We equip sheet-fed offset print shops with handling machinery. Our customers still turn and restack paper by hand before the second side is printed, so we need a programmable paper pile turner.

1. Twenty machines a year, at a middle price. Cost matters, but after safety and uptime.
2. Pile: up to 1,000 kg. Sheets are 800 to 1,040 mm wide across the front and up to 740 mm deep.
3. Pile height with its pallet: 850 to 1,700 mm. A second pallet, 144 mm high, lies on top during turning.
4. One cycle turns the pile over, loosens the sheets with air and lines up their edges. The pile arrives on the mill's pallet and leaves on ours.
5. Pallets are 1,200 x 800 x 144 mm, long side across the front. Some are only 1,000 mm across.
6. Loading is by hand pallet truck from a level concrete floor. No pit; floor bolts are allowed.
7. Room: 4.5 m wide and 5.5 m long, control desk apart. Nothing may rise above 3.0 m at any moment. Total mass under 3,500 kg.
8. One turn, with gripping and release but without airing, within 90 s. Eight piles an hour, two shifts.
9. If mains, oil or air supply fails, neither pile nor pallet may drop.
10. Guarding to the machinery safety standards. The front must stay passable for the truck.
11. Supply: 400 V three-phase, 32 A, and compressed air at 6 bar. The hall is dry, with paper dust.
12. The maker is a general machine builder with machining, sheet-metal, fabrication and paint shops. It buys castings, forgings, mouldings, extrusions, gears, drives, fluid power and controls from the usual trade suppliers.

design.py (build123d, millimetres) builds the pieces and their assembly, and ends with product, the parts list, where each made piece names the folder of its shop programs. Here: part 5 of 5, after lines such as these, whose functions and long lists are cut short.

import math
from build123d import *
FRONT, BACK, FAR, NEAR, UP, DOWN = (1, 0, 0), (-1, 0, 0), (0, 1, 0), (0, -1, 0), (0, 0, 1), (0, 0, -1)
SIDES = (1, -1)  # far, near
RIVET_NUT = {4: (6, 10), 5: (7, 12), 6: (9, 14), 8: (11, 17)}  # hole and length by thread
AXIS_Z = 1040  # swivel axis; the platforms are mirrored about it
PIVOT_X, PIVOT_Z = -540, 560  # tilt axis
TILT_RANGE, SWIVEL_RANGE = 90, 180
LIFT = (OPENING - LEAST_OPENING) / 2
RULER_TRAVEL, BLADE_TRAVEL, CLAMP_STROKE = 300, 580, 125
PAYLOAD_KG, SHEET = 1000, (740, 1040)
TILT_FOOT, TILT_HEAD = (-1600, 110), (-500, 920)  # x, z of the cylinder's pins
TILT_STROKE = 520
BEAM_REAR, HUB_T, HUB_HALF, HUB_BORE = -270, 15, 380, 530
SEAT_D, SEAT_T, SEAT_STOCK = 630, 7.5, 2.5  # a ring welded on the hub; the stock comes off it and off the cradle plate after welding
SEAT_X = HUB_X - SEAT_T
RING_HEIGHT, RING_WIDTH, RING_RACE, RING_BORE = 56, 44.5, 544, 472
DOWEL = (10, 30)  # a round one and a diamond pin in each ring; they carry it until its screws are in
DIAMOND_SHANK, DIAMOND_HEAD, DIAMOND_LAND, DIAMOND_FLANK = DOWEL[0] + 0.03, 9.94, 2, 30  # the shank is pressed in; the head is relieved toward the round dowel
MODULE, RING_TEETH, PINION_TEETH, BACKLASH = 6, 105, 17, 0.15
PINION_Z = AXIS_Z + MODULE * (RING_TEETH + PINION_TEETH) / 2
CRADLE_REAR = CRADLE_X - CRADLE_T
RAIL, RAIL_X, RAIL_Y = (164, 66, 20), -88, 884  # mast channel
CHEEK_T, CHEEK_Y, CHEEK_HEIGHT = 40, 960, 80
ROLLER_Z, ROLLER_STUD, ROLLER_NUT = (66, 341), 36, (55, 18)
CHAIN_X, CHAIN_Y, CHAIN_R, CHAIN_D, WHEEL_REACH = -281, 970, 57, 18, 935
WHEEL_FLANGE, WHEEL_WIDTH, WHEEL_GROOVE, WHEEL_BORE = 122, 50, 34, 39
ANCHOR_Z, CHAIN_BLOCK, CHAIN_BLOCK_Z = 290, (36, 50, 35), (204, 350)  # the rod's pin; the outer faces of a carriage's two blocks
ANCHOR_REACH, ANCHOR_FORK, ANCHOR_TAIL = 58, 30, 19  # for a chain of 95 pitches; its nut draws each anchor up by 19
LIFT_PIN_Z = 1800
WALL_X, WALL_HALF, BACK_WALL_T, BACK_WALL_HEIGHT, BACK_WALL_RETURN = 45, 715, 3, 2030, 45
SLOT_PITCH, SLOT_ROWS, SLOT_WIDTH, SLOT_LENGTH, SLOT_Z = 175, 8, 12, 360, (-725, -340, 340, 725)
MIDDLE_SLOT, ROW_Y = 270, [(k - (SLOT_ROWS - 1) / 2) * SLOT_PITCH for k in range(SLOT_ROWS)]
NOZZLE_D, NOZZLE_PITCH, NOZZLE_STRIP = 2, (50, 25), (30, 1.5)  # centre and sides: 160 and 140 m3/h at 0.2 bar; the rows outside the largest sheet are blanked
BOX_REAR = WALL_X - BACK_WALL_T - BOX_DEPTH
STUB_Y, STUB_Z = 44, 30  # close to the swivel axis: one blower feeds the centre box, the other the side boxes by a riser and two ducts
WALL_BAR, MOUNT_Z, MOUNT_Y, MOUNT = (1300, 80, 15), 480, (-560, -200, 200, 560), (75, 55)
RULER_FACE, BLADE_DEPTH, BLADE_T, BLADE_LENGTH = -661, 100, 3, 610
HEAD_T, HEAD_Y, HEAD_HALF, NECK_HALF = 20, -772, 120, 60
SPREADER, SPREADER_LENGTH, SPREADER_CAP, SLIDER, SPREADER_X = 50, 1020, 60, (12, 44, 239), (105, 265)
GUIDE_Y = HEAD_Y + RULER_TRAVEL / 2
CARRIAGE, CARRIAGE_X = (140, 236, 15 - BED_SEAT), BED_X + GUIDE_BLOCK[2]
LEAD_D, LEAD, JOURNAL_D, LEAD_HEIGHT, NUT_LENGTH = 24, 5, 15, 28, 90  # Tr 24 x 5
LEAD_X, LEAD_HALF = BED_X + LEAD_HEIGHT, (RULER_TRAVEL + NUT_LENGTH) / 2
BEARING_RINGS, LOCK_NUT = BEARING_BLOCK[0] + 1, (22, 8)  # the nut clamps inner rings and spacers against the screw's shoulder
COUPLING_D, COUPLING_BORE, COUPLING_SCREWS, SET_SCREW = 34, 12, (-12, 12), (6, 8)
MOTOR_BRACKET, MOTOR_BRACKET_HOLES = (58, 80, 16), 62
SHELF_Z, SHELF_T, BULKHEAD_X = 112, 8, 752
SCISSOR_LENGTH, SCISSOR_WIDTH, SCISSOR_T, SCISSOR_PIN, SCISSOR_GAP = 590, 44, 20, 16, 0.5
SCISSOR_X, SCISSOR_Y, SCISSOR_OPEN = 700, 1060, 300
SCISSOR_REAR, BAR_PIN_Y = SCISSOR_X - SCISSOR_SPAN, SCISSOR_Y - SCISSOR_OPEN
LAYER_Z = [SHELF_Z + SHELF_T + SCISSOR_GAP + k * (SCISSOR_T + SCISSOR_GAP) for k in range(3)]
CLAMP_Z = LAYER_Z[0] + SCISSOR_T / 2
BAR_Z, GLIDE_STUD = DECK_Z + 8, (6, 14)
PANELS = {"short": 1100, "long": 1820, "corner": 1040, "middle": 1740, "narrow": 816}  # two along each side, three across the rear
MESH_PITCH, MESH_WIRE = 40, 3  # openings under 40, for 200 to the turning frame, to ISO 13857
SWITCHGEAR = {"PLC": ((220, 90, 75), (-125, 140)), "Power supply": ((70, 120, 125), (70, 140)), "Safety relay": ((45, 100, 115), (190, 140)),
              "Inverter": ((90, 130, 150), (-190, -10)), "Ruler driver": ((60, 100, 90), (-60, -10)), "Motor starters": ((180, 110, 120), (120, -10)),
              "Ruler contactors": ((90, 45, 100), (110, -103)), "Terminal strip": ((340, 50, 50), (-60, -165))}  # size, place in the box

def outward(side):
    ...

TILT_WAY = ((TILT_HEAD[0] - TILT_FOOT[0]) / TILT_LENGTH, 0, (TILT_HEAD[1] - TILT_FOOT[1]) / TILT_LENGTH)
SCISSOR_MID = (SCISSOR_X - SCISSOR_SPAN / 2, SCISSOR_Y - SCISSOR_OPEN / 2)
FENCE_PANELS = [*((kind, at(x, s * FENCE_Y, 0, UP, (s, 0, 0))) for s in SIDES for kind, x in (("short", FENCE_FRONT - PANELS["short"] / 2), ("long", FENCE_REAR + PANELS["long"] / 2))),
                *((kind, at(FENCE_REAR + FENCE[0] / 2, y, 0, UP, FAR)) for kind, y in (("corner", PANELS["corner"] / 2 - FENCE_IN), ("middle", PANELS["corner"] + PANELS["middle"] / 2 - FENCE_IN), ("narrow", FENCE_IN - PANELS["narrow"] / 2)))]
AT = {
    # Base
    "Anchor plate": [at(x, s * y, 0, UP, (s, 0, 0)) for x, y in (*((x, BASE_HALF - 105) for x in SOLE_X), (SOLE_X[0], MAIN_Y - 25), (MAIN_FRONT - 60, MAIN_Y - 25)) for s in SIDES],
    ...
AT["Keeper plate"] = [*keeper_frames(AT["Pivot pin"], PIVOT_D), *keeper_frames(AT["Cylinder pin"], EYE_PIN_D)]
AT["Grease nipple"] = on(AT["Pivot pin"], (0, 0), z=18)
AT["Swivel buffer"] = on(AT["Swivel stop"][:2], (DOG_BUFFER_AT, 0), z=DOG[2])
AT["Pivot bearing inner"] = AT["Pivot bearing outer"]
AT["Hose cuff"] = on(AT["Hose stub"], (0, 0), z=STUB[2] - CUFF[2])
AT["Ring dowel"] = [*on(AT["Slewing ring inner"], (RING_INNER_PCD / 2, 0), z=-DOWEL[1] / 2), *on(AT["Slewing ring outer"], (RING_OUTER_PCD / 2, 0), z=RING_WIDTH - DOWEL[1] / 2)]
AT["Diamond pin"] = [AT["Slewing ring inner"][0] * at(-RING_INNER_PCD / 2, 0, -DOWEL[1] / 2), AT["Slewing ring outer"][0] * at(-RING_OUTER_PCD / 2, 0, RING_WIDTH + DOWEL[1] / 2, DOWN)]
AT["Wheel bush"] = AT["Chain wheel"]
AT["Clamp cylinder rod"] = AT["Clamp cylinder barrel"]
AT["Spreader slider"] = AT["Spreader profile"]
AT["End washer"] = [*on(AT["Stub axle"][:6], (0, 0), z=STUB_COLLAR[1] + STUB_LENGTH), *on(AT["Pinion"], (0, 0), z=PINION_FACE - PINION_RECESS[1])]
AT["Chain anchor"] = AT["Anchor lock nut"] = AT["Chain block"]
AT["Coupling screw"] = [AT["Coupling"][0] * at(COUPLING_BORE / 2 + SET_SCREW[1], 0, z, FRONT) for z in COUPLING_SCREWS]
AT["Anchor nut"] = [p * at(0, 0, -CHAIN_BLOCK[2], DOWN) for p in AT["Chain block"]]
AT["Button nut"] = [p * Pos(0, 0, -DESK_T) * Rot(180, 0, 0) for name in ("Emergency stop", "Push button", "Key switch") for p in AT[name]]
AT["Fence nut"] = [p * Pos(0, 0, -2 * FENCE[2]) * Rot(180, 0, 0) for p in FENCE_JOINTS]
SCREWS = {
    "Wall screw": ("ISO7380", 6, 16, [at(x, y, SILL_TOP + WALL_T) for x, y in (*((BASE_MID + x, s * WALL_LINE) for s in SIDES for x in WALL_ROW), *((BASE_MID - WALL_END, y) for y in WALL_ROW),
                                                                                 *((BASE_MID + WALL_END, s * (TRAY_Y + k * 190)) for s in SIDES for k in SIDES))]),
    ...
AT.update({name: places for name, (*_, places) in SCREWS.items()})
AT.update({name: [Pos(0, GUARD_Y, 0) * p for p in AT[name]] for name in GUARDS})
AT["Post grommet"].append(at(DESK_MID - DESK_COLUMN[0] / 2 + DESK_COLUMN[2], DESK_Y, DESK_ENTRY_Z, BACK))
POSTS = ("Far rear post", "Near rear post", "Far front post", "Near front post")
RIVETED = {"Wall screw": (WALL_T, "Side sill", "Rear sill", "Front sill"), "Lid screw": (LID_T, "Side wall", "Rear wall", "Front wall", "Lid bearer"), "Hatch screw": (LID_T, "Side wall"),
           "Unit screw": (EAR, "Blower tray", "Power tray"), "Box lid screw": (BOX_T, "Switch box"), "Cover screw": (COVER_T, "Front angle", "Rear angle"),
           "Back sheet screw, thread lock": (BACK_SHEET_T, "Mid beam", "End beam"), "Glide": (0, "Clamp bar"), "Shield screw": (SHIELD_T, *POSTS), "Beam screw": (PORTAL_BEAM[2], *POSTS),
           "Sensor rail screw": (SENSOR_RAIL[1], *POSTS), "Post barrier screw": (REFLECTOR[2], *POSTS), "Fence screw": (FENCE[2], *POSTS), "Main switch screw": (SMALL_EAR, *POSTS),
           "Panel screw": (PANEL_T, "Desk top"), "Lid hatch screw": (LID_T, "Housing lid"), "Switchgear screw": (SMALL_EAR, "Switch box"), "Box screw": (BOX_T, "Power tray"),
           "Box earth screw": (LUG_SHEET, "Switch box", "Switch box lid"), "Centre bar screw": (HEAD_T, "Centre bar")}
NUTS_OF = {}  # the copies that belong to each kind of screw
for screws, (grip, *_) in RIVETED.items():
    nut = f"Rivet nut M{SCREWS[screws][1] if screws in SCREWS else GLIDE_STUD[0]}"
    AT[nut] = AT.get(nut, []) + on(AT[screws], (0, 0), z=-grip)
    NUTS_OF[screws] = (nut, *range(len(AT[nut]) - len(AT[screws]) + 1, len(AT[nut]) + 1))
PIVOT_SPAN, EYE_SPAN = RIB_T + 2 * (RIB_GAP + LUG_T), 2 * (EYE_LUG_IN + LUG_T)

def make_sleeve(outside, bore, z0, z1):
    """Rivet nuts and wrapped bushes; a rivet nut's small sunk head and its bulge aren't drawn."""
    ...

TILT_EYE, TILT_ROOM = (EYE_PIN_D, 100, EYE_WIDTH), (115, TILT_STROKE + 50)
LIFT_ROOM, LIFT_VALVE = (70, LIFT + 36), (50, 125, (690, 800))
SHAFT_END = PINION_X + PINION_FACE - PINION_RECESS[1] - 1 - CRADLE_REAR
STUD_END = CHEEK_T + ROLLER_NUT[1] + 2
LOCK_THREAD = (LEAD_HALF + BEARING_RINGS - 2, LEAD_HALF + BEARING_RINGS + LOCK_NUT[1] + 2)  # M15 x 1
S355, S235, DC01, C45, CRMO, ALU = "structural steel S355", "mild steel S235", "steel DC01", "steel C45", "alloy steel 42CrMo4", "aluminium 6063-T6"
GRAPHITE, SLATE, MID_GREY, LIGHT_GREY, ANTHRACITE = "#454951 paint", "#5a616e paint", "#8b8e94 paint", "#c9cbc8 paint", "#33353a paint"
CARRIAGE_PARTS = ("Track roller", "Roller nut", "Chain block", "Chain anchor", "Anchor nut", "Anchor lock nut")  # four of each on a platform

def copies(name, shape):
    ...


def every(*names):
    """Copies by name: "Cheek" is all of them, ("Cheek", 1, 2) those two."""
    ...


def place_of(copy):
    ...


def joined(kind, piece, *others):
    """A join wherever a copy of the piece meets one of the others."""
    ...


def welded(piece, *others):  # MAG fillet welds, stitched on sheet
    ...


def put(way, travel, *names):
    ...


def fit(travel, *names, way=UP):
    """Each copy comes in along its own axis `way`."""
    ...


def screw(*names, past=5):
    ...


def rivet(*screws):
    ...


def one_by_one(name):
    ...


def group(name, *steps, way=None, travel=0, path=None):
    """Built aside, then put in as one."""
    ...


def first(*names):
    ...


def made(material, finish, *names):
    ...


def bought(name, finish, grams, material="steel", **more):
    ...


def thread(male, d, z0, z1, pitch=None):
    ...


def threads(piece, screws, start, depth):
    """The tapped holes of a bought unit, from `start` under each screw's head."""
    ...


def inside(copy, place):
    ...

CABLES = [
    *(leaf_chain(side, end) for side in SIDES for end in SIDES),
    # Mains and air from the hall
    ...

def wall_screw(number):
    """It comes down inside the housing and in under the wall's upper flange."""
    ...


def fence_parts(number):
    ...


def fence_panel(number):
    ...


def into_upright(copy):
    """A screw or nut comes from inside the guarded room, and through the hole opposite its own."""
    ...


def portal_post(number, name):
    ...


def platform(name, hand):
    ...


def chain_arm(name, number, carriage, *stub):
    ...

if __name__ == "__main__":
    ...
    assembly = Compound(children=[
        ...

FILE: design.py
        *copies("Rivet nut M8", make_sleeve(RIVET_NUT[8][0], 8, -RIVET_NUT[8][1], 0)),  # Rivet nut M8
        *copies("Rivet nut M4", make_sleeve(RIVET_NUT[4][0], 4, -RIVET_NUT[4][1], 0)),  # Rivet nut M4
        *copies("Rivet nut M5", make_sleeve(RIVET_NUT[5][0], 5, -RIVET_NUT[5][1], 0)),  # Rivet nut M5
    ])

    product = {
        "name": "Automatic paper pile turner, 1,000 kg, with pallet clamp",
        "yearly": 20,
        "pieces": {
            **made(S235, GRAPHITE, "Anchor plate", "Side sill", "Rear sill", "Front sill", "Front tie", "Blower tray", "Power tray", "Rest post", "Rest cap", "Clamp bridge", "Pinion guard",
                   "Bearer post", "Lid bearer", "Column plate", "Front angle", "Rear angle", "Cable duct", "Mount bracket", "Valve plate", "Valve tab", "Bundle lug", "Bundle stay", "Bed pad", "Ruler bed", "Motor bracket"),
            **made(S355, GRAPHITE, "Main beam", "Cylinder beam", "Pivot lug", "Cylinder lug", "Cradle plate", "Cradle rib", "Rod lug", "Hub plate", "Hub seat", "Mid beam", "End beam", "Frame upright",
                   "Mid beam stub", "End beam stub", "Side plate", "Guide rail", "Lift arm", "Chain arm", "Chain block", "Stub axle", "Swivel stop", "Stub rib", "Ruler carriage", "Ruler head", "Backing arm"),
            **made(DC01, GRAPHITE, "Side wall", "Rear wall", "Front wall", "Housing lid", "Lid hatch", "Side cover", "Outer back sheet", "Inner back sheet"),
            **made(DC01, SLATE, "Service hatch", "Blade rib", "Hood panel", "Post shield"),
            **made(DC01, LIGHT_GREY, "Switch box", "Switch box end", "Switch box entry", "Switch box lid", "Desk top", "Desk side"),
            **made(CRMO, "blackened steel", "Pivot pin", "Cylinder pin", "Pinion"),
            **made(S235, "zinc steel", "Keeper plate", "End washer", "Pin spacer"),
            **made(S355, SLATE, "Lower platform", "Upper platform", "Deck nose", "Floor ramp", "Cheek", "Clamp hood", "Scissor arm"),
            **made(C45, "blackened steel", "Chain wheel", "Scissor pin", "Centre pin"),
            **made(DC01, MID_GREY, "Long nozzle strip", "Short nozzle strip", "Blank strip", "Back wall", "Centre air box", "Side air box", "Centre box end", "Side box end", "Air duct end"),
            **made(S235, MID_GREY, "Centre box rib", "Side box rib", "Air riser", "Air duct", "Hose stub", "Wall bar", "Vibrator plate", "Desk floor plate", "Desk column", "Desk bottom"),
            **made(S235, SLATE, "Centre bar", "Blade bracket", "Lower blade", "Upper blade", "Hood end", "Hood bulkhead", "Hood shelf", "Clamp bar", "Bar end", "Bar lug", "Stop side", "Stop top",
                   "Stop foot", "Post foot", "Far rear post", "Near rear post", "Far front post", "Near front post", "Post cap", "Portal beam"),
            **made(ALU, "aluminium", "Sensor rail"),
            **made(S355, ANTHRACITE, "Fence foot"),
            **made(S235, ANTHRACITE, "Fence upright", "Short fence rail", "Long fence rail", "Corner fence rail", "Middle fence rail", "Narrow fence rail"),
            **made(S235, LIGHT_GREY, "Desk strip"),
            **{name: {"bought": f"{standard} M{d}x{length}"} for name, (standard, d, length, _) in SCREWS.items()},
            "Roller nut": bought("thin nut ISO 8675 M36x1.5", "zinc steel", 220, threads=[thread(False, ROLLER_STUD, 0, ROLLER_NUT[1], 1.5)]),
            "Anchor nut": {"bought": "ISO4032 M16"},
            "Anchor lock nut": {"bought": "ISO4035 M16"},
            "Rest nut": {"bought": "ISO4035 M20"},
            "Ring dowel": {"bought": f"ISO2338 {DOWEL[0]}x{DOWEL[1]}"},
            "Diamond pin": bought(f"diamond dowel pin {DOWEL[0]} x {DOWEL[1]}, hardened and ground, shank s6, head {DIAMOND_HEAD}", "steel", 15),
            "Fence nut": {"bought": "ISO4032 M6"},
            "Pin clip": {"bought": "DIN6799 12"},
            "Button nut": bought("ring nut M22x1.5 for 22 mm operators", "black plastic", 3, "PA6", threads=[thread(False, 22, 0, 6, 1.5)]),
            "Swivel buffer": bought("rubber buffer 40 x 20 on steel, stud M10", "black rubber", 55, "rubber NR", threads=[thread(True, 10, 0, -11)]),
            **{f"Rivet nut M{d}": bought(f"knurled blind rivet nut M{d} with small sunk head", "zinc steel", d * d / 10, threads=[thread(False, d, 0, -length)]) for d, (_, length) in RIVET_NUT.items()},
            **{name: bought("ring terminal 6 mm2 for M6, with toothed washer, on bare metal", "tin", 3, "copper") for name in ("Earth lug", "Box earth lug")},
            **{f"Pivot bearing {ring}": bought("spherical plain bearing GE50ES, 50 x 75 x 35, greased through the pin", "blackened steel", grams) for ring, grams in (("outer", 300), ("inner", 260))},
            "Pivot shim": bought("pack of shim rings DIN 988, 50 x 62, made up to the gap", "steel", 20),
            "Wheel bush": bought("wrapped plain bearing bush 35 x 39 x 50, steel with PTFE lining", "steel", 88),
            "Rubber mount": bought("rubber-metal mount 75 x 55, type B, M12", "black rubber", 420, "rubber NR", threads=[thread(True, 12, 0, -14), thread(False, 12, MOUNT[1], MOUNT[1] - 18)]),
            "Glide": bought("glide 50 mm, stud M6", "black plastic", 20, "PA6", threads=[thread(True, GLIDE_STUD[0], 0, -GLIDE_STUD[1])]),
            "Wall grommet": bought("grommet 60 x 50 for 2 mm sheet", "black rubber", 12, "rubber NBR"),
            "Post grommet": bought("grommet 16 x 11 for 3 mm sheet", "black rubber", 1, "rubber NBR"),
            "Beam grommet": bought("grommet 16 x 11 for 2 mm sheet", "black rubber", 1, "rubber NBR"),
            "Line grommet": bought("oblong grommet 32 x 110 for 10 mm plate", "black rubber", 20, "rubber NBR"),
            "Chafing pad": bought("self-adhesive pad 50 x 20 x 10", "#d5d5d0 plastic", 11, "PA6"),
            "Line clamp": bought("split line clamp for ten hoses and cables", "black plastic", 170, "PP"),
            "Grease nipple": bought("grease nipple DIN 71412 M8x1", "zinc steel", 6, threads=[thread(True, 8, 0, -6, 1)]),
            "Tube plug": bought("ribbed plug for 40 x 40 x 2 tube", "black plastic", 9, "HDPE"),
            "Blower": bought("side-channel blower 400 V 2.2 kW", "aluminium", 27000, "aluminium"),
            "Power unit": bought("hydraulic power unit 400 V 4 kW, 12 l/min, 160 bar, 30 l tank, size 6 valves, relief valve, reducing valve 75 bar, pressure and oil temperature switches", "#2c4f7c paint", 86000),
            "Air service unit": bought("filter regulator G1/2, 6 bar, with gauge and dump valve", "aluminium", 1400, "aluminium"),
            "PLC": bought("PLC 24 V 20 W, 32 inputs, 24 outputs, 3 counters", "#3c4248 plastic", 900, "PC-ABS V0"),
            "Power supply": bought("power supply 400 V to 24 V 20 A with fuses", "aluminium", 1300, "aluminium"),
            "Safety relay": bought("two-channel safety relay 24 V", "#e3c31c plastic", 350, "PA6 V0"),
            "Inverter": bought("two-axis frequency inverter 400 V 2 x 0.75 kW, safe torque off, brake output", "#3c4248 plastic", 2200, "PC-ABS V0"),
            "Ruler driver": bought("DC motor driver 24 V 15 A", "#3c4248 plastic", 350, "PC-ABS V0"),
            "Ruler contactors": bought("two safety contactors in series, 24 V DC 20 A, with force-guided contacts", "#d5d5d0 plastic", 600, "PA6 V0"),
            "Motor starters": bought("three motor starters 400 V 9 A with breakers, and two safety contactors", "#d5d5d0 plastic", 2600, "PA6 V0"),
            "Terminal strip": bought("terminal strip 4 mm2 with earth terminals", "#9a9a96 plastic", 700, "PA6 V0"),
            "Junction box": bought("junction box IP65 with terminals and M12 sockets", "#c9cbc8 plastic", 1100, "PC"),
            "Valve terminal": bought("pneumatic valve terminal 24 V with check valves", "aluminium", 1100, "aluminium"),
            "Flow divider": bought("hydraulic gear flow divider, two equal sections with phasing valves, and a tee for the return, G3/8", "zinc steel", 4800),
            "Ruler valve": bought("twin 5/3 pneumatic valve 24 V with sensor sockets", "#2b2d30 plastic", 600, "aluminium"),
            "Pallet feeler": bought("pneumatic 3/2 feeler valve", "aluminium", 350, "aluminium"),
            "Inclinometer": bought("absolute tilt angle encoder (inclinometer) 24 V", "black plastic", 160, "PBT-GF30"),
            "End switch": bought("inductive end switch 24 V", "#e08a1c plastic", 40, "PBT-GF30"),
            "Index switch": bought("inductive switch M18x1, 24 V, with lock nut", "nickel", 90, "brass", threads=[thread(True, 18, 0, 40, 1)]),
            **{name: bought("hydraulic cylinder, bore 100, rod 50, stroke 520, 160 bar, end cushions, spherical eyes, adjustable rod eye, with twin lowering valve", finish, grams) for name, finish, grams in (("Tilt cylinder barrel", GRAPHITE, 34000), ("Tilt cylinder rod", "chrome", 16000))},
            **{name: bought("hydraulic cylinder, bore 50, rod 28, stroke 635, 160 bar, with flanged twin counterbalance valve, pressure sensor and linear encoder", finish, grams) for name, finish, grams in (("Clamp cylinder barrel", GRAPHITE, 10000), ("Clamp cylinder rod", "chrome", 4500))},
            "Slewing ring inner": bought("four-point ball slewing ring bearing 640 x 472 x 56, sealed, 105 teeth of module 6", "steel", 18000),
            "Slewing ring outer": bought("four-point ball slewing ring bearing 640 x 472 x 56, sealed, 105 teeth of module 6", "steel", 25000, threads=threads("Slewing ring outer", "Outer ring screw", SEAT_T + HUB_T, 20)),
            "Window edging": bought("self-adhesive rubber angle strip 33 x 13 x 3, cut to length", "black rubber", 150, "rubber NBR"),
            "Bundle clamp": bought("split hose clamp DIN 3015-1, group 5, for 38 mm, with cover plate", "black plastic", 100, "PP"),
            "Hose cuff": bought("swivel cuff for 50 mm air hose, with hose clip", "black plastic", 90, "PP"),
            "Swivel gearmotor": bought("bevel gear motor 400 V 0.75 kW, 80:1, 370 N m, with encoder and 10 N m spring brake", "#2c4f7c paint", 32000, "cast iron"),
            "Swivel motor shaft": bought("bevel gear motor 400 V 0.75 kW, 80:1, 370 N m, with encoder and 10 N m spring brake", "steel", 1800, threads=[thread(False, 10, SHAFT_END, SHAFT_END - 24)]),
            "Track roller": bought("combined track roller bearing 123 mm, 34 kN radial, 11 kN axial, sealed, adjustable side roller, stud M36x1.5", "steel", 4500, threads=[thread(True, ROLLER_STUD, -CHEEK_T, -STUD_END, 1.5)]),
            "Chain anchor": bought("anchor bolt M16 for leaf chain LH1244", "zinc steel", 240, threads=[thread(True, 16, ANCHOR_REACH - ANCHOR_FORK, -CHAIN_BLOCK[2] - ANCHOR_TAIL)]),
            "Vibrator": bought("unbalance vibrator motor 400 V 0.18 kW", "#e08a1c paint", 7500, "aluminium"),
            "Profile rail": bought("profile rail guide, size 35, 470 long, with long ball block", "steel", 2950),
            "Rail block": bought("profile rail guide, size 35, 470 long, with long ball block", "steel", 1900, threads=threads("Rail block", "Block screw", CARRIAGE[2], 15)),
            **{name: bought("fixed bearing block BK15 with angular contact bearings and spacers", "blackened steel", grams) for name, grams in (("Bearing block", 400), ("Bearing rings", 50))},
            "Bearing lock nut": bought("lock nut M15x1 for BK15, with locking screw", "blackened steel", 20, threads=[thread(False, JOURNAL_D, 0, LOCK_NUT[1], 1)]),
            "Floating block": bought("floating bearing block BF15", "blackened steel", 360),
            "Lead screw": bought("self-locking lead screw Tr 24 x 5 with housed bronze nut", "steel", 1450, threads=[thread(True, JOURNAL_D, *LOCK_THREAD[::-1], 1)]),
            "Lead screw nut": bought("self-locking lead screw Tr 24 x 5 with housed bronze nut", "bronze", 1800, "bronze", threads=threads("Lead screw nut", "Nut screw", CARRIAGE[2], 15)),
            "Coupling": bought("jaw coupling 12 to 12 mm", "aluminium", 90, "aluminium",
                               threads=[{"male": False, "d": 6, "pitch": 1, "from": [COUPLING_D / 2, 0, z], "to": [COUPLING_BORE / 2, 0, z]} for z in COUPLING_SCREWS]),
            "Coupling screw": {"bought": "ISO4026 M6x8"},

            "Ruler gearmotor": bought("planetary gear motor 24 V 130 W, 10:1, 3.6 N m, with encoder", "black paint", 1900, threads=threads("Ruler gearmotor", "Ruler motor screw", MOTOR_BRACKET[2], 12)),
            "Ruler motor shaft": bought("planetary gear motor 24 V 130 W, 10:1, 3.6 N m, with encoder", "steel", 80),
            "Spreader profile": bought("guided rodless pneumatic cylinder, bore 32, stroke 580, 6 bar, with reed switches", "aluminium", 4200, "aluminium", threads=threads("Spreader profile", "Spreader screw", HEAD_T, 18)),
            "Spreader slider": bought("guided rodless pneumatic cylinder, bore 32, stroke 580, 6 bar, with reed switches", "aluminium", 800, "aluminium", threads=threads("Spreader slider", "Blade screw, thread lock", BLADE_T, 11)),
            "Pallet cylinder": bought("compact pneumatic cylinder, bore 63, stroke 125, 6 bar, with rod eye and reed switches", "aluminium", 1700, "aluminium", threads=threads("Pallet cylinder", "Pallet cylinder screw", SHELF_T, 15)),
            "Pallet cylinder rod": bought("compact pneumatic cylinder, bore 63, stroke 125, 6 bar, with rod eye and reed switches", "chrome", 550),
            "Barrier head": bought("safety light barrier 24 V, retro-reflective", "#d9c21e plastic", 300, "PC"),
            "Reflector": bought("prism reflector for a light barrier", "#b9c2c6 plastic", 60, "acrylic"),
            **{f"{kind.capitalize()} mesh": bought(f"welded wire mesh {MESH_PITCH} x {MESH_PITCH} x {MESH_WIRE}, cut for a panel of {width}", ANTHRACITE, round(6.2 * width, -2), S235) for kind, width in PANELS.items()},
            "Touch panel": bought("touch panel 7 inch, 24 V 10 W", "black plastic", 900, "PC-ABS V0"),
            "Emergency stop": bought("emergency stop button 22 mm, two channels", "#c0281e plastic", 70, "PA6 V0", threads=[thread(True, 22, 0, -16, 1.5)]),
            "Push button": bought("push button 22 mm, 24 V", "#1f8a4c plastic", 40, "PA6 V0", threads=[thread(True, 22, 0, -16, 1.5)]),
            "Main switch": bought("enclosed lockable main switch 400 V 25 A with fuses", "#9a9a96 plastic", 650, "PC"),
            "Key switch": bought("key switch 22 mm, 24 V, spring return, key comes out at rest", "black plastic", 80, "PA6 V0", threads=[thread(True, 22, 0, -16, 1.5)]),
        },
        "bodies": {
            "base": [],
            "tilt barrel": every("Tilt cylinder barrel"),
            "tilt rod": every("Tilt cylinder rod"),
            "cradle": every("Cradle plate", "Cradle rib", "Rod lug", "Pivot bearing outer", "Window edging", "Bundle lug", ("Bundle clamp", 1), ("Bundle clamp screw", 1, 2), ("Ring dowel", 1), ("Diamond pin", 1), ("Cylinder pin", 2), ("Keeper plate", 4), ("Keeper screw", 7, 8), "Inclinometer", "Inclinometer screw", "Slewing ring inner",
                            "Inner ring screw", "Swivel gearmotor", "Gearmotor screw", "Index switch", "Pinion guard", ("Swivel stop", 1, 2), "Swivel buffer", ("Earth lug", 3), ("Earth screw", 3), ("Line clamp", 2), ("Line clamp screw", 3, 4)),
            "pinion": every("Pinion", "Swivel motor shaft", ("End washer", 7), ("End screw, thread lock", 7)),
            "frame": every("Slewing ring outer", "Outer ring screw", "Hub plate", "Hub seat", "Mid beam", "End beam", "Frame upright", "Side plate", "Guide rail", "Column plate", "Front angle", "Rear angle", "Cable duct",
                           "Side cover", "Cover screw", "Outer back sheet", "Inner back sheet", "Back sheet screw, thread lock", "Mount bracket", "Valve plate", "Junction box", "Valve terminal", "Flow divider",
                           NUTS_OF["Cover screw"], NUTS_OF["Back sheet screw, thread lock"], ("Swivel stop", 3), "Stub rib", "Valve tab", "Valve plate screw", ("Earth lug", 2), ("Earth screw", 2),
                           ("Ring dowel", 2), ("Diamond pin", 2), "Bundle stay", ("Bundle clamp", 2), ("Bundle clamp screw", 3, 4), "Hose cuff", "Mid beam stub", "End beam stub", "Line grommet", "Chafing pad",
                           "Bed pad", "Bed screw", "Floating block", "Bracket screw", "Long nozzle strip", "Short nozzle strip", "Blank strip", "Centre box rib", "Side box rib", "Air riser",
                           "Valve screw", *((name, 1, 2, 3, 4, 5, 6) for name in ("Stub axle", "End washer", "End screw, thread lock")), "Back wall", "Centre air box", "Side air box",
                           "Centre box end", "Side box end", "Air duct", "Air duct end", "Hose stub", "Wall bar", "Rubber mount", "Mount screw", "Vibrator plate", "Vibrator", "Vibrator screw, thread lock", "Ruler bed",
                           "Motor bracket", "Profile rail", "Rail screw", "Bearing block", "Bearing screw", "Ruler gearmotor", "Ruler motor screw", "End switch", "Switch screw"),
            "lower": every("Lower platform", ("Deck nose", 1, 2), ("Cheek", 1, 2), *((name, 1, 2, 3, 4) for name in CARRIAGE_PARTS), "Lift arm", ("Arm screw", *range(1, 9)),
                           ("Stub axle", 7, 8), "Clamp hood", "Hood panel", "Hood panel screw", "Hood end", "Hood bulkhead", "Hood shelf", "Hood screw", "Pallet cylinder", "Pallet cylinder screw",
                           ("Scissor pin", 1), ("Pin spacer", 1), ("Pin clip", 1), "Stop side", "Stop top", "Stop foot", "Stop screw", "Pallet feeler", "Feeler screw"),
            "upper": every("Upper platform", ("Deck nose", 3, 4), ("Cheek", 3, 4), *((name, 5, 6, 7, 8) for name in CARRIAGE_PARTS), "Chain arm", ("Arm screw", *range(9, 17))),
            **{f"chain wheel {k}": every(("Chain wheel", k), ("Wheel bush", k)) for k in range(1, 5)},
            **{f"{side} {part}": every((f"Clamp cylinder {part}", k)) for k, side in enumerate(("far", "near"), 1) for part in ("barrel", "rod")},
            "ruler": every("Rail block", "Block screw", "Lead screw nut", "Nut screw", "Ruler carriage", "Ruler head", "Ruler valve", "Ruler valve screw", "Spreader profile", "Spreader screw",
                           "Backing arm", "Centre bar", "Centre bar screw", NUTS_OF["Centre bar screw"]),
            "lead screw": every("Lead screw", "Bearing rings", "Bearing lock nut", "Coupling", "Coupling screw", "Ruler motor shaft"),
            "lower blade": every("Lower blade", "Blade bracket", ("Spreader slider", 1), ("Blade screw, thread lock", 1, 2)),
            "upper blade": every("Upper blade", "Blade rib", ("Spreader slider", 2), ("Blade screw, thread lock", 3, 4)),
            "clamp rod": every("Pallet cylinder rod", ("Scissor pin", 2), ("Pin clip", 2)),
            "rear arm": every(("Scissor arm", 1), ("Scissor pin", 4), ("Pin spacer", 3), "Centre pin", ("Pin clip", 4, 5)),
            "front arm": every(("Scissor arm", 2)),
            "clamp bar": every("Clamp bar", "Bar end", "Bar lug", "Glide", NUTS_OF["Glide"], ("Scissor pin", 3), ("Pin spacer", 2), ("Pin clip", 3)),
        },
        "joins": [
            *welded("Main beam", "Anchor plate", "Rear sill", "Cylinder beam", "Front tie", "Front sill", "Blower tray", "Power tray", "Pivot lug", "Rest post"),
            *welded("Side sill", "Anchor plate", "Rear sill", "Front sill", "Blower tray", "Power tray"),
            *welded("Cylinder beam", "Cylinder lug"), *welded("Rest post", "Rest cap"), *welded("Bearer post", "Lid bearer", "Blower tray", "Power tray"), *welded("Clamp bridge", "Pivot lug"),
            *welded("Switch box", "Switch box end", "Switch box entry"),
            *welded("Cradle plate", "Cradle rib", "Rod lug", "Pinion guard", "Bundle lug", ("Swivel stop", 1, 2)), *joined("press", "Pivot bearing outer", "Cradle rib"), *joined("press", "Ring dowel", "Cradle plate", "Hub seat"),
            *joined("press", "Diamond pin", "Cradle plate", "Hub seat", "Hub plate"), *joined("glue", "Window edging", "Cradle plate"), *joined("clamp", "Hose cuff", "Hose stub"),
            *welded("Hub plate", "Hub seat", "Mid beam", "Frame upright", ("Swivel stop", 3)), *welded("Stub rib", "Side plate", "Mid beam stub", "End beam stub"), *welded("Mid beam", "Frame upright", "Mid beam stub", "Mount bracket", "Bundle stay"),
            *welded("End beam", "End beam stub"), *welded("Guide rail", "Mid beam", "End beam", "Mid beam stub", "End beam stub"),
            *welded("Side plate", "Mid beam stub", "End beam stub", "Guide rail", "Rear angle", "Column plate", "Valve tab", ("Stub axle", 1, 2, 3, 4, 5, 6)),
            *welded("Column plate", "Front angle", "Rear angle"), *welded("Cable duct", "Rear angle"), *welded("Frame upright", "Valve tab"), *welded("Bed pad", "Frame upright", "Guide rail"),
            *joined("snap", "Line grommet", "Side plate"), *joined("glue", "Chafing pad", "Front angle"), *welded("Deck nose", "Lower platform", "Upper platform"), *welded(("Deck nose", 1, 3), ("Deck nose", 2, 4)),
            *welded("Cheek", "Lower platform", "Upper platform"), *welded("Lift arm", ("Stub axle", 7, 8), "Chain block"), *welded("Chain arm", "Chain block"), *joined("press", "Wheel bush", "Chain wheel"),
            *welded("Back wall", "Centre air box", "Side air box", "Centre box rib", "Side box rib", "Long nozzle strip", "Short nozzle strip", "Blank strip"), *welded("Vibrator plate", "Centre box rib"),
            *welded("Centre air box", "Centre box end", "Centre box rib", "Air riser", "Wall bar", "Air duct", "Vibrator plate", "Hose stub"),
            *welded("Side air box", "Side box end", "Side box rib", "Wall bar", "Air duct"), *welded("Air duct end", "Air duct", "Air riser"),
            *welded("Ruler head", "Ruler carriage", "Backing arm"), *welded("Upper blade", "Blade rib"), *welded("Lower blade", "Blade bracket"),
            *welded("Clamp hood", "Hood end", "Hood bulkhead", "Hood shelf"), *welded("Clamp bar", "Bar end", "Bar lug"), *welded("Stop side", "Stop top", "Stop foot"),
            *(join for end in ("Post foot", "Post cap") for join in welded(end, *POSTS)),
            *(join for uprights, feet, rails, mesh, _ in map(fence_parts, range(len(FENCE_PANELS))) for join in (*welded(uprights, feet, rails, mesh), *welded(mesh, rails))),
            *([plug, upright, "press"] for plug, upright in zip(every("Tube plug"), every("Fence upright"))),
            *welded("Desk column", "Desk floor plate", "Desk bottom"), *welded("Desk side", "Desk top", "Desk strip"),
            *joined("snap", "Wall grommet", "Front wall", "Switch box entry"),
            *([nut, host, "crimp"] for screws, (_, *hosts) in RIVETED.items() for nut in every(NUTS_OF[screws]) for host in every(*hosts) if inside(host, place_of(nut) * Pos(0, 0, -1))),
            *joined("snap", "Post grommet", "Far rear post", "Near rear post", "Far front post", "Desk column"), *joined("snap", "Beam grommet", "Portal beam"),
        ],
        "joints": [
            {"name": "tilt", "type": "hinge", "on": "base", "moves": "cradle", "at": [PIVOT_X, 0, PIVOT_Z], "axis": NEAR, "range": [0, TILT_RANGE]},
            {"name": "tilt barrel", "type": "hinge", "on": "base", "moves": "tilt barrel", "at": [TILT_FOOT[0], 0, TILT_FOOT[1]], "axis": NEAR, "range": [-2, 6]},
            {"name": "tilt rod", "type": "slide", "on": "tilt barrel", "moves": "tilt rod", "at": list((AT["Tilt cylinder barrel"][0] * Pos(0, 0, sum(TILT_ROOM))).position), "axis": TILT_WAY, "range": [-TILT_STROKE, 0]},
            {"name": "swivel", "type": "hinge", "on": "cradle", "moves": "frame", "at": [SEAT_X - RING_HEIGHT / 2, 0, AXIS_Z], "axis": FRONT, "range": [0, SWIVEL_RANGE], "after": {"tilt": TILT_RANGE}},
            {"name": "pinion", "type": "hinge", "on": "cradle", "moves": "pinion", "at": [CRADLE_REAR - 50, 0, PINION_Z], "axis": FRONT},
            {"name": "platforms", "type": "slide", "on": "frame", "moves": "lower", "at": [RAIL_X, 0, sum(ROLLER_Z) / 2], "axis": UP, "range": [0, LIFT]},
            {"name": "upper platform", "type": "slide", "on": "frame", "moves": "upper", "at": [RAIL_X, 0, 2 * AXIS_Z - sum(ROLLER_Z) / 2], "axis": UP, "range": [-LIFT, 0]},
            *({"name": f"chain wheel {k}", "type": "hinge", "on": "frame", "moves": f"chain wheel {k}", "at": list((p * Pos(0, 0, WHEEL_WIDTH / 2)).position), "axis": FAR} for k, p in enumerate(AT["Chain wheel"], 1)),
            *(joint for side, s in zip(("far", "near"), SIDES) for joint in (
                {"name": f"{side} barrel", "type": "hinge", "on": "frame", "moves": f"{side} barrel", "at": [CHAIN_X, s * CHAIN_Y, LIFT_PIN_Z], "axis": FAR, "range": [-1, 1]},
                {"name": f"{side} rod", "type": "slide", "on": f"{side} barrel", "moves": f"{side} rod", "at": [CHAIN_X, s * CHAIN_Y, LIFT_PIN_Z - sum(LIFT_ROOM)], "axis": UP, "range": [-0.5, LIFT + 0.5]})),
            {"name": "ruler", "type": "slide", "on": "frame", "moves": "ruler", "at": [LEAD_X, HEAD_Y, AXIS_Z], "axis": FAR, "range": [0, RULER_TRAVEL]},
            {"name": "lead screw", "type": "hinge", "on": "frame", "moves": "lead screw", "at": [LEAD_X, GUIDE_Y, AXIS_Z], "axis": FAR},
            *({"name": name, "type": "slide", "on": "ruler", "moves": name, "at": list((p * Pos(SPREADER / 2, 0, SPREADER_LENGTH - SPREADER_CAP - SLIDER[2] / 2)).position), "axis": way, "range": [0, BLADE_TRAVEL]}
              for name, p, way in zip(("lower blade", "upper blade"), AT["Spreader profile"], (UP, DOWN))),
            {"name": "pallet clamp", "type": "slide", "on": "lower", "moves": "clamp rod", "at": [BULKHEAD_X + 20, SCISSOR_Y, CLAMP_Z], "axis": BACK, "range": [0, CLAMP_STROKE]},
            {"name": "rear arm", "type": "hinge", "on": "lower", "moves": "rear arm", "at": [SCISSOR_REAR, SCISSOR_Y, CLAMP_Z], "axis": DOWN, "range": [0, 20]},
            {"name": "front arm", "type": "hinge", "on": "rear arm", "moves": "front arm", "at": [*SCISSOR_MID, LAYER_Z[1] + SCISSOR_T / 2], "axis": UP, "range": [0, 40]},
            {"name": "clamp bar", "type": "hinge", "on": "front arm", "moves": "clamp bar", "at": [SCISSOR_REAR, BAR_PIN_Y, LAYER_Z[1] + SCISSOR_T / 2], "axis": DOWN, "range": [0, 20]},
        ],
        "loops": [
            {"between": ["tilt rod", "cradle"], "at": [TILT_HEAD[0], 0, TILT_HEAD[1]], "axis": FAR},
            *({"between": [f"{side} rod", "lower"], "at": [CHAIN_X, s * CHAIN_Y, ANCHOR_Z], "axis": FAR} for side, s in zip(("far", "near"), SIDES)),
            {"between": ["clamp rod", "front arm"], "at": [SCISSOR_X, SCISSOR_Y, LAYER_Z[1] + SCISSOR_T / 2], "axis": UP},
            {"between": ["clamp bar", "rear arm"], "type": "slot", "at": [SCISSOR_X, BAR_PIN_Y, SHELF_Z + SHELF_T / 2], "axis": UP, "along": FRONT},
        ],
        "couples": [
            {"follows": "pinion", "drive": "swivel", "ratio": -RING_TEETH / PINION_TEETH, "between": ["Pinion-1", "Slewing ring outer-1"]},
            {"follows": "upper platform", "drive": "platforms", "ratio": -1, "cable": True},
            {"follows": "lead screw", "drive": "ruler", "ratio": -360 / LEAD, "between": ["Lead screw-1", "Lead screw nut-1"], "unit": True},
        ],
        "stops": [{"joint": "tilt", "at": 0, "between": ["Tilt cylinder rod-1", "Tilt cylinder barrel-1"]}, {"joint": "tilt", "at": TILT_RANGE, "between": ["Cradle rib-1", "Rest bolt-1"]}],
        # Only the swivel has a true brake: the tilt is held by its lowering valve, the platforms by the counterbalance valves on their cylinders, the ruler by its self-locking screw
        "drives": [
            {"joint": "tilt", "by": ["Tilt cylinder barrel-1", "Tilt cylinder rod-1"], "rated": 25000, "peak": 25000, "speed": 6, "brake": True},  # 94 kN at 160 bar on a lever of 266 mm
            {"joint": "swivel", "by": ["Swivel gearmotor-1", "Swivel motor shaft-1"], "rated": 2150, "peak": 3900, "speed": 17, "brake": True},
            {"joint": "platforms", "by": ["Clamp cylinder barrel-1", "Clamp cylinder rod-1"], "rated": 20000, "peak": 20000, "speed": 50, "brake": True},  # both cylinders, at 75 bar
            {"joint": "ruler", "by": ["Ruler gearmotor-1", "Ruler motor shaft-1"], "rated": 1500, "peak": 3200, "speed": 25, "brake": True},
            {"joint": "lower blade", "by": ["Spreader profile-1", "Spreader slider-1"], "rated": 430, "peak": 480, "speed": 100},
            {"joint": "upper blade", "by": ["Spreader profile-2", "Spreader slider-2"], "rated": 430, "peak": 480, "speed": 100},
            {"joint": "pallet clamp", "by": ["Pallet cylinder-1", "Pallet cylinder rod-1"], "rated": 1700, "peak": 1870, "speed": 100},
        ],
        # The mirrored platforms bring the pile's centre of gravity onto the swivel axis, half a sheet in front of the wall. The wall carries the pile
        # only when it is tipped; upright it stands on a platform, whose cylinders then lift 9.8 kN of it
        "tools": [{"on": "Back wall-1", "at": [WALL_X + SHEET[0] / 2, 0, AXIS_Z], "payload_kg": PAYLOAD_KG}],
        "carries": [{"on": ["Lower platform-1"], "newtons": 9.81 * PAYLOAD_KG}],
        "stands": False,
        # The floor anchors are set on site and aren't drawn
        "mounted": every("Anchor plate", "Floor ramp", "Post foot", "Fence foot", "Desk floor plate"),
        "spec": {"grams": 2630000, "volts": 400, "watts": 9800,
                 "flows": [{"of": "air", "bar": 0.2, "in": [BOX_REAR - 40, -s * STUB_Y, AXIS_Z + s * STUB_Z], "out": [WALL_X - 12, y, AXIS_Z + SLOT_Z[2]], "bore": NOZZLE_D} for s, y in zip(SIDES, ROW_Y[4::2])]},
        # 400 V, three phases, 25 A: hall, main switch, mains cable, terminal strip. Behind the two safety contactors:
        #   motor starters: pump 4 kW (8.2 A) and two blowers 2.2 kW (4.6 A), each by its own cable; the second blower rests for small sheets;
        #   inverter axis 1: swivel motor 0.75 kW (1.9 A, 3.5 A peak) with its brake in the motor cable, and its encoder cable;
        #   inverter axis 2: two vibrators (0.6 A each), by the frame's power cable and the junction box.
        # 24 V, 20 A, from the power supply:
        #   through the two ruler contactors, ruler driver (15 A): ruler motor (7 A), by the frame's power cable; its encoder returns in the signal cable;
        #   PLC outputs: tilt and platform valves by the power unit's cable, dump valve by its own, valve terminal and ruler valve by the signal cable;
        #   PLC inputs: inclinometer and index switch by their own cables; pressure and oil temperature switches by the power unit's; linear encoders,
        #   pressure sensors, end switches and reed switches by the junction box and the signal cable; the safety relay's state;
        #   touch panel and push buttons by the desk's cable;
        #   safety relay: emergency stop and key switch, which resets it, by the desk's cable, and six light barriers in three chains; it drops the safety contactors, the ruler contactors,
        #   the inverter's torque and the valves, and so all seven drives; it resets only when each contactor's mirror contact has closed.
        # Earth: from the terminal strip to the switch box, its lid, the base and the cradle, from the junction box to the turning frame, and to each motor in its cable.
        # Oil, 160 bar, 12 l/min: power unit to the tilt cylinder, and at 75 bar through the bundle and the flow divider, which keeps the two sides level,
        # to the counterbalance valve on each clamp cylinder; no hose lies between that valve and the load.
        # Air, 6 bar: service unit through the bundle to the valve terminal, then pallet cylinder, feeler, and ruler valve with both spreaders.
        "cables": CABLES,
        "tolerances": {"together": [["Hub seat", "Hub plate"]]},
        # Each weldment is welded, machined and painted before anything is screwed to it; the list runs these together
        "order": [
            first("Anchor plate"), put(UP, 200, "Main beam"), put(UP, 200, "Side sill"), put(UP, 200, "Rear sill", "Cylinder beam", "Front tie", "Front sill"), put(FRONT, 200, "Cylinder lug"),
            put(UP, 200, "Blower tray", "Power tray"), put(UP, 200, "Pivot lug", "Rest post", "Bearer post"), put(UP, 450, "Clamp bridge"), put(UP, 100, "Rest cap", "Lid bearer"),
            *group("rest bolt 1", first(("Rest bolt", 1)), put(DOWN, 60, ("Rest nut", 1)), way=UP, travel=60), *group("rest bolt 2", first(("Rest bolt", 2)), put(DOWN, 60, ("Rest nut", 2)), way=UP, travel=60),
            *rivet("Unit screw", "Box screw", "Wall screw"), put(UP, 20, ("Earth lug", 1)), *screw(("Earth screw", 1)),
            put(UP, 600, "Blower", "Power unit", "Air service unit"), *screw("Unit screw"),
            *group("switch box", first("Switch box"), put(BACK, 30, "Switch box end"), put(FRONT, 30, "Switch box entry"), put(FRONT, 20, ("Wall grommet", 1, 2)), *rivet("Box lid screw", "Switchgear screw"),
                   put(UP, 20, NUTS_OF["Box earth screw"][:2]), put(UP, 20, ("Box earth lug", 1)), *screw(("Box earth screw", 1)), put(UP, 220, *SWITCHGEAR), *screw("Switchgear screw"), path=[[0, 0, 100], [0, 700, 0]]),
            *screw("Box screw"),
            *group("switch box lid", first("Switch box lid"), put(DOWN, 20, NUTS_OF["Box earth screw"][::2]), put(DOWN, 20, ("Box earth lug", 2)), *screw(("Box earth screw", 2)), way=UP, travel=100), *screw("Box lid screw"),
            *group("cradle", first("Cradle plate"), put(BACK, 100, "Cradle rib", "Rod lug"), put(FRONT, 100, "Pinion guard", "Bundle lug", ("Swivel stop", 1, 2)), *fit(20, "Swivel buffer"), *fit(30, ("Ring dowel", 1), ("Diamond pin", 1)),
                   *fit(50, "Pivot bearing outer", "Pivot bearing inner"), put(BACK, 200, "Window edging"), way=UP, travel=300),
            put(UP, 110, "Pivot shim"), *fit(110, "Pivot pin"), *fit(20, "Grease nipple"), put(UP, 1100, "Tilt cylinder barrel", "Tilt cylinder rod"),
            {"put": ["Cylinder pin-1"], "path": [[0, EYE_SPAN + 5, 0], [0, 0, 300]]}, put(FAR, EYE_SPAN + 10, ("Cylinder pin", 2)), *fit(12, "Keeper plate", way=FRONT), *screw("Keeper screw"),
            put(FAR, 30, "Inclinometer"), *screw("Inclinometer screw"), put(BACK, 90, "Index switch", ("Earth lug", 3)), *screw(("Earth screw", 3)), *fit(60, "Line clamp"), *screw("Line clamp screw"),
            *fit(60, ("Bundle clamp", 1)), *screw(("Bundle clamp screw", 1, 2)), put(FRONT, 100, "Slewing ring inner", "Slewing ring outer"), *screw("Inner ring screw"),
            put(BACK, 120, "Swivel gearmotor", "Swivel motor shaft"), *screw("Gearmotor screw"), put(FRONT, 100, "Pinion"), put(FRONT, 40, ("End washer", 7)), *screw(("End screw, thread lock", 7)),
            *group("turning frame",
                   first("Hub plate"), put(BACK, 30, "Hub seat"), put(FRONT, 200, "Frame upright"), put(FRONT, 200, "Mid beam"), put(BACK, 30, ("Swivel stop", 3), ("Ring dowel", 2), ("Diamond pin", 2)), *fit(50, "Mid beam stub"),
                   put(FAR, 100, ("Side plate", 1)), put(NEAR, 100, ("Side plate", 2)), put(FRONT, 200, "End beam stub"), put(FRONT, 200, "End beam"), put(FRONT, 200, "Stub rib", "Valve tab", "Bundle stay"),
                   put(FRONT, 200, "Guide rail", "Mount bracket"), put(FRONT, 200, "Bed pad"), *fit(40, ("Stub axle", 1, 2, 3, 4, 5, 6)), put(BACK, 100, "Rear angle"), put(DOWN, 30, ("Column plate", 1, 2)), put(UP, 30, ("Column plate", 3, 4)),
                   put(FRONT, 100, "Front angle"), *rivet("Cover screw"), put(BACK, 160, NUTS_OF["Back sheet screw, thread lock"]), put(BACK, 50, "Cable duct"), *fit(30, "Line grommet", "Chafing pad"),
                   *platform("Lower platform", 1), *platform("Upper platform", -1),
                   *(step for k, s in zip(range(1, 5), SIDES * 2) for step in group(f"chain wheel {k}", first(("Chain wheel", k)), *fit(60, ("Wheel bush", k)), path=[[0, s * 60, 0], [40, 0, 0], [0, s * 200, 0]])),
                   *(put(outward(s), 250, ("Clamp cylinder barrel", k), ("Clamp cylinder rod", k)) for k, s in enumerate(SIDES, 1)),
                   *fit(30, ("End washer", 1, 2, 3, 4, 5, 6)), *screw(("End screw, thread lock", 1, 2, 3, 4, 5, 6)),
                   *chain_arm("Lift arm", 1, 1, 7), *chain_arm("Lift arm", 2, 2, 8), *chain_arm("Chain arm", 1, 3), *chain_arm("Chain arm", 2, 4), *screw("Arm screw"),
                   way=FRONT, travel=300),
            *screw("Outer ring screw", past=250), *fit(60, ("Bundle clamp", 2)), *screw(("Bundle clamp screw", 3, 4)), put(FRONT, 30, ("Earth lug", 2)), *screw(("Earth screw", 2)),
            *group("valve plate", first("Valve plate"), put(FRONT, 30, "Junction box", "Valve terminal", "Flow divider"), *screw("Valve screw"), way=BACK, travel=300), *screw("Valve plate screw"),
            *group("ruler drive", first("Ruler bed"), put(FRONT, 150, "Profile rail", "End switch", "Motor bracket"), *screw("Rail screw", "Switch screw", "Bracket screw"), put(FAR, 480, "Rail block"),
                   put(FAR, 80, "Ruler gearmotor", "Ruler motor shaft"), *screw("Ruler motor screw"),
                   *group("lead screw", first("Lead screw", "Lead screw nut"), put(FAR, 100, "Bearing block", "Bearing rings"), put(FAR, 60, "Bearing lock nut"), put(NEAR, 50, "Floating block"),
                          put(FAR, 40, "Coupling"), path=[[0, -23, 0], [200, 0, 0]]),
                   *screw("Bearing screw"), *fit(30, "Coupling screw"), way=FRONT, travel=300), *screw("Bed screw"),
            *group("ruler carriage", first("Ruler carriage"), put(FRONT, 50, "Ruler head"), *fit(50, "Backing arm"), way=FRONT, travel=200), *screw("Block screw", "Nut screw"),
            *group("back wall", first("Back wall"), put(BACK, 100, "Long nozzle strip", "Short nozzle strip", "Blank strip", "Centre box rib", "Side box rib"),
                   *group("centre air box", first("Centre air box"), put(FRONT, 100, "Air riser"), put(FRONT, 100, ("Air duct end", 5, 6)), way=BACK, travel=100),
                   put(BACK, 100, "Side air box"), put(BACK, 100, "Centre box end", "Side box end"), put(BACK, 100, "Air duct", "Wall bar", "Vibrator plate"),
                   *fit(30, ("Air duct end", 1, 2, 3, 4), "Hose stub"), *fit(50, "Hose cuff"), *fit(30, "Rubber mount"), put(BACK, 50, "Vibrator"), *screw("Vibrator screw, thread lock"), way=FRONT, travel=1300),
            *screw("Mount screw"), *(put(NEAR, 80, ("Spreader profile", k), ("Spreader slider", k)) for k in (1, 2)), *screw("Spreader screw"),
            put(NEAR, 50, "Ruler valve"), *screw("Ruler valve screw"),
            *group("centre bar", first("Centre bar"), *rivet("Centre bar screw"), way=FAR, travel=100), *screw("Centre bar screw"),
            *group("upper blade", first("Upper blade"), put(NEAR, 110, "Blade rib"), way=FAR, travel=200), *group("lower blade", first("Lower blade"), put(BACK, 50, "Blade bracket"), way=FAR, travel=200),
            *screw("Blade screw, thread lock"),
            *group("pallet stop", first("Stop foot"), put(NEAR, 30, ("Stop side", 1)), put(FAR, 30, ("Stop side", 2)), put(UP, 30, "Stop top"),
                   {"put": every("Pallet feeler"), "path": [[0, -14, 0], [0, 0, -200]]}, *screw("Feeler screw"), way=UP, travel=200), *screw("Stop screw"),
            *group("pallet clamp", first("Clamp hood"), put(NEAR, 130, "Hood bulkhead", "Hood shelf"), put(FRONT, 30, "Hood end"),
                   put(NEAR, 130, "Pallet cylinder", "Pallet cylinder rod"), *screw("Pallet cylinder screw"), put(NEAR, 130, ("Scissor arm", 1)), put(NEAR, 130, ("Scissor arm", 2)),
                   put(BACK, 220, ("Pin spacer", 1)), put(NEAR, 60, ("Pin spacer", 2, 3)),
                   *group("clamp bar", first("Clamp bar"), put(BACK, 30, ("Bar end", 1)), put(FRONT, 30, ("Bar end", 2)), put(FAR, 30, "Bar lug"), *rivet("Glide"), put(DOWN, 20, "Glide"), way=NEAR, travel=100),
                   put(DOWN, 110, "Scissor pin"), put(DOWN, 70, "Centre pin"), put(BACK, 40, "Pin clip"), put(NEAR, 20, "Hood panel"), *screw("Hood panel screw"), way=UP, travel=400),
            *screw("Hood screw"), {"put": ["Inner back sheet-1"], "path": [[-3, 0, 0], [0, 0, 700]]}, put(BACK, 60, ("Inner back sheet", 2), "Outer back sheet"), *one_by_one("Back sheet screw, thread lock"),
            put(FAR, 50, ("Side cover", 1)), put(NEAR, 50, ("Side cover", 2)), *screw("Cover screw"),
            put(UP, 450, "Side wall"), put(BACK, 100, "Rear wall"), put(FRONT, 60, "Front wall"), *(wall_screw(k) for k in range(1, len(AT["Wall screw"]) + 1)), put(FRONT, 20, ("Wall grommet", 3, 4)),
            *rivet("Hatch screw", "Lid screw"), *fit(20, "Service hatch"), *screw("Hatch screw"),
            put(FAR, 1100, ("Housing lid", 1)), put(NEAR, 1100, ("Housing lid", 2)), *screw("Lid screw"), *rivet("Lid hatch screw"), put(UP, 30, "Lid hatch"), *screw("Lid hatch screw"),
            put(UP, 50, "Floor ramp"), *(step for k, name in enumerate(POSTS, 1) for step in portal_post(k, name)),
            *fit(20, ("Post grommet", 1, 2, 3)), *rivet("Shield screw", "Beam screw", "Sensor rail screw", "Post barrier screw", "Fence screw", "Main switch screw"),
            *(step for k, s in enumerate(SIDES, 1) for step in group(f"portal beam {k}", first(("Portal beam", k)), *fit(20, ("Beam grommet", 2 * k - 1, 2 * k)), way=outward(-s), travel=50)), *screw("Beam screw"), put(FRONT, 250, "Post shield"), *screw("Shield screw"), *fit(30, "Sensor rail"), *screw("Sensor rail screw"),
            *fit(30, "Barrier head", "Reflector"), *screw("Barrier screw", "Post barrier screw", past=40), put(FAR, 30, "Main switch"), *screw("Main switch screw"),
            *(step for k in range(len(FENCE_PANELS)) for step in fence_panel(k)), *(into_upright(copy) for copy in every("Fence screw", "Fence bolt", "Fence nut")),
            *group("desk stand", first("Desk floor plate"), put(UP, 50, "Desk column"), put(UP, 50, "Desk bottom"), *fit(20, ("Post grommet", 4)), way=UP, travel=100),
            *group("desk", first("Desk top"), put(FAR, 30, ("Desk side", 1)), put(NEAR, 30, ("Desk side", 2)), put(DOWN, 30, "Desk strip"), *rivet("Panel screw"), *fit(60, "Touch panel", "Emergency stop", "Push button", "Key switch"),
                   *screw("Panel screw"), *fit(48, "Button nut"), way=UP, travel=100),
            *screw("Desk screw"),
        ],
        "show": [
            {"move": {"pallet clamp": CLAMP_STROKE, "lower blade": 370, "upper blade": 370}, "seconds": 0.5},
            {"move": {"platforms": 350}, "seconds": 0.8},
            {"move": {"tilt": TILT_RANGE}, "seconds": 1.4},
            {"move": {"swivel": 90, "ruler": 90}, "seconds": 1},
            {"move": {"tilt": 75}, "seconds": 0.4},
            {"move": {"tilt": TILT_RANGE}, "seconds": 0.4},
            {"move": {"swivel": SWIVEL_RANGE, "ruler": 0}, "seconds": 1},
            {"move": {"tilt": 0}, "seconds": 1.4},
            {"move": {"platforms": 0}, "seconds": 0.7},
        ],
    }
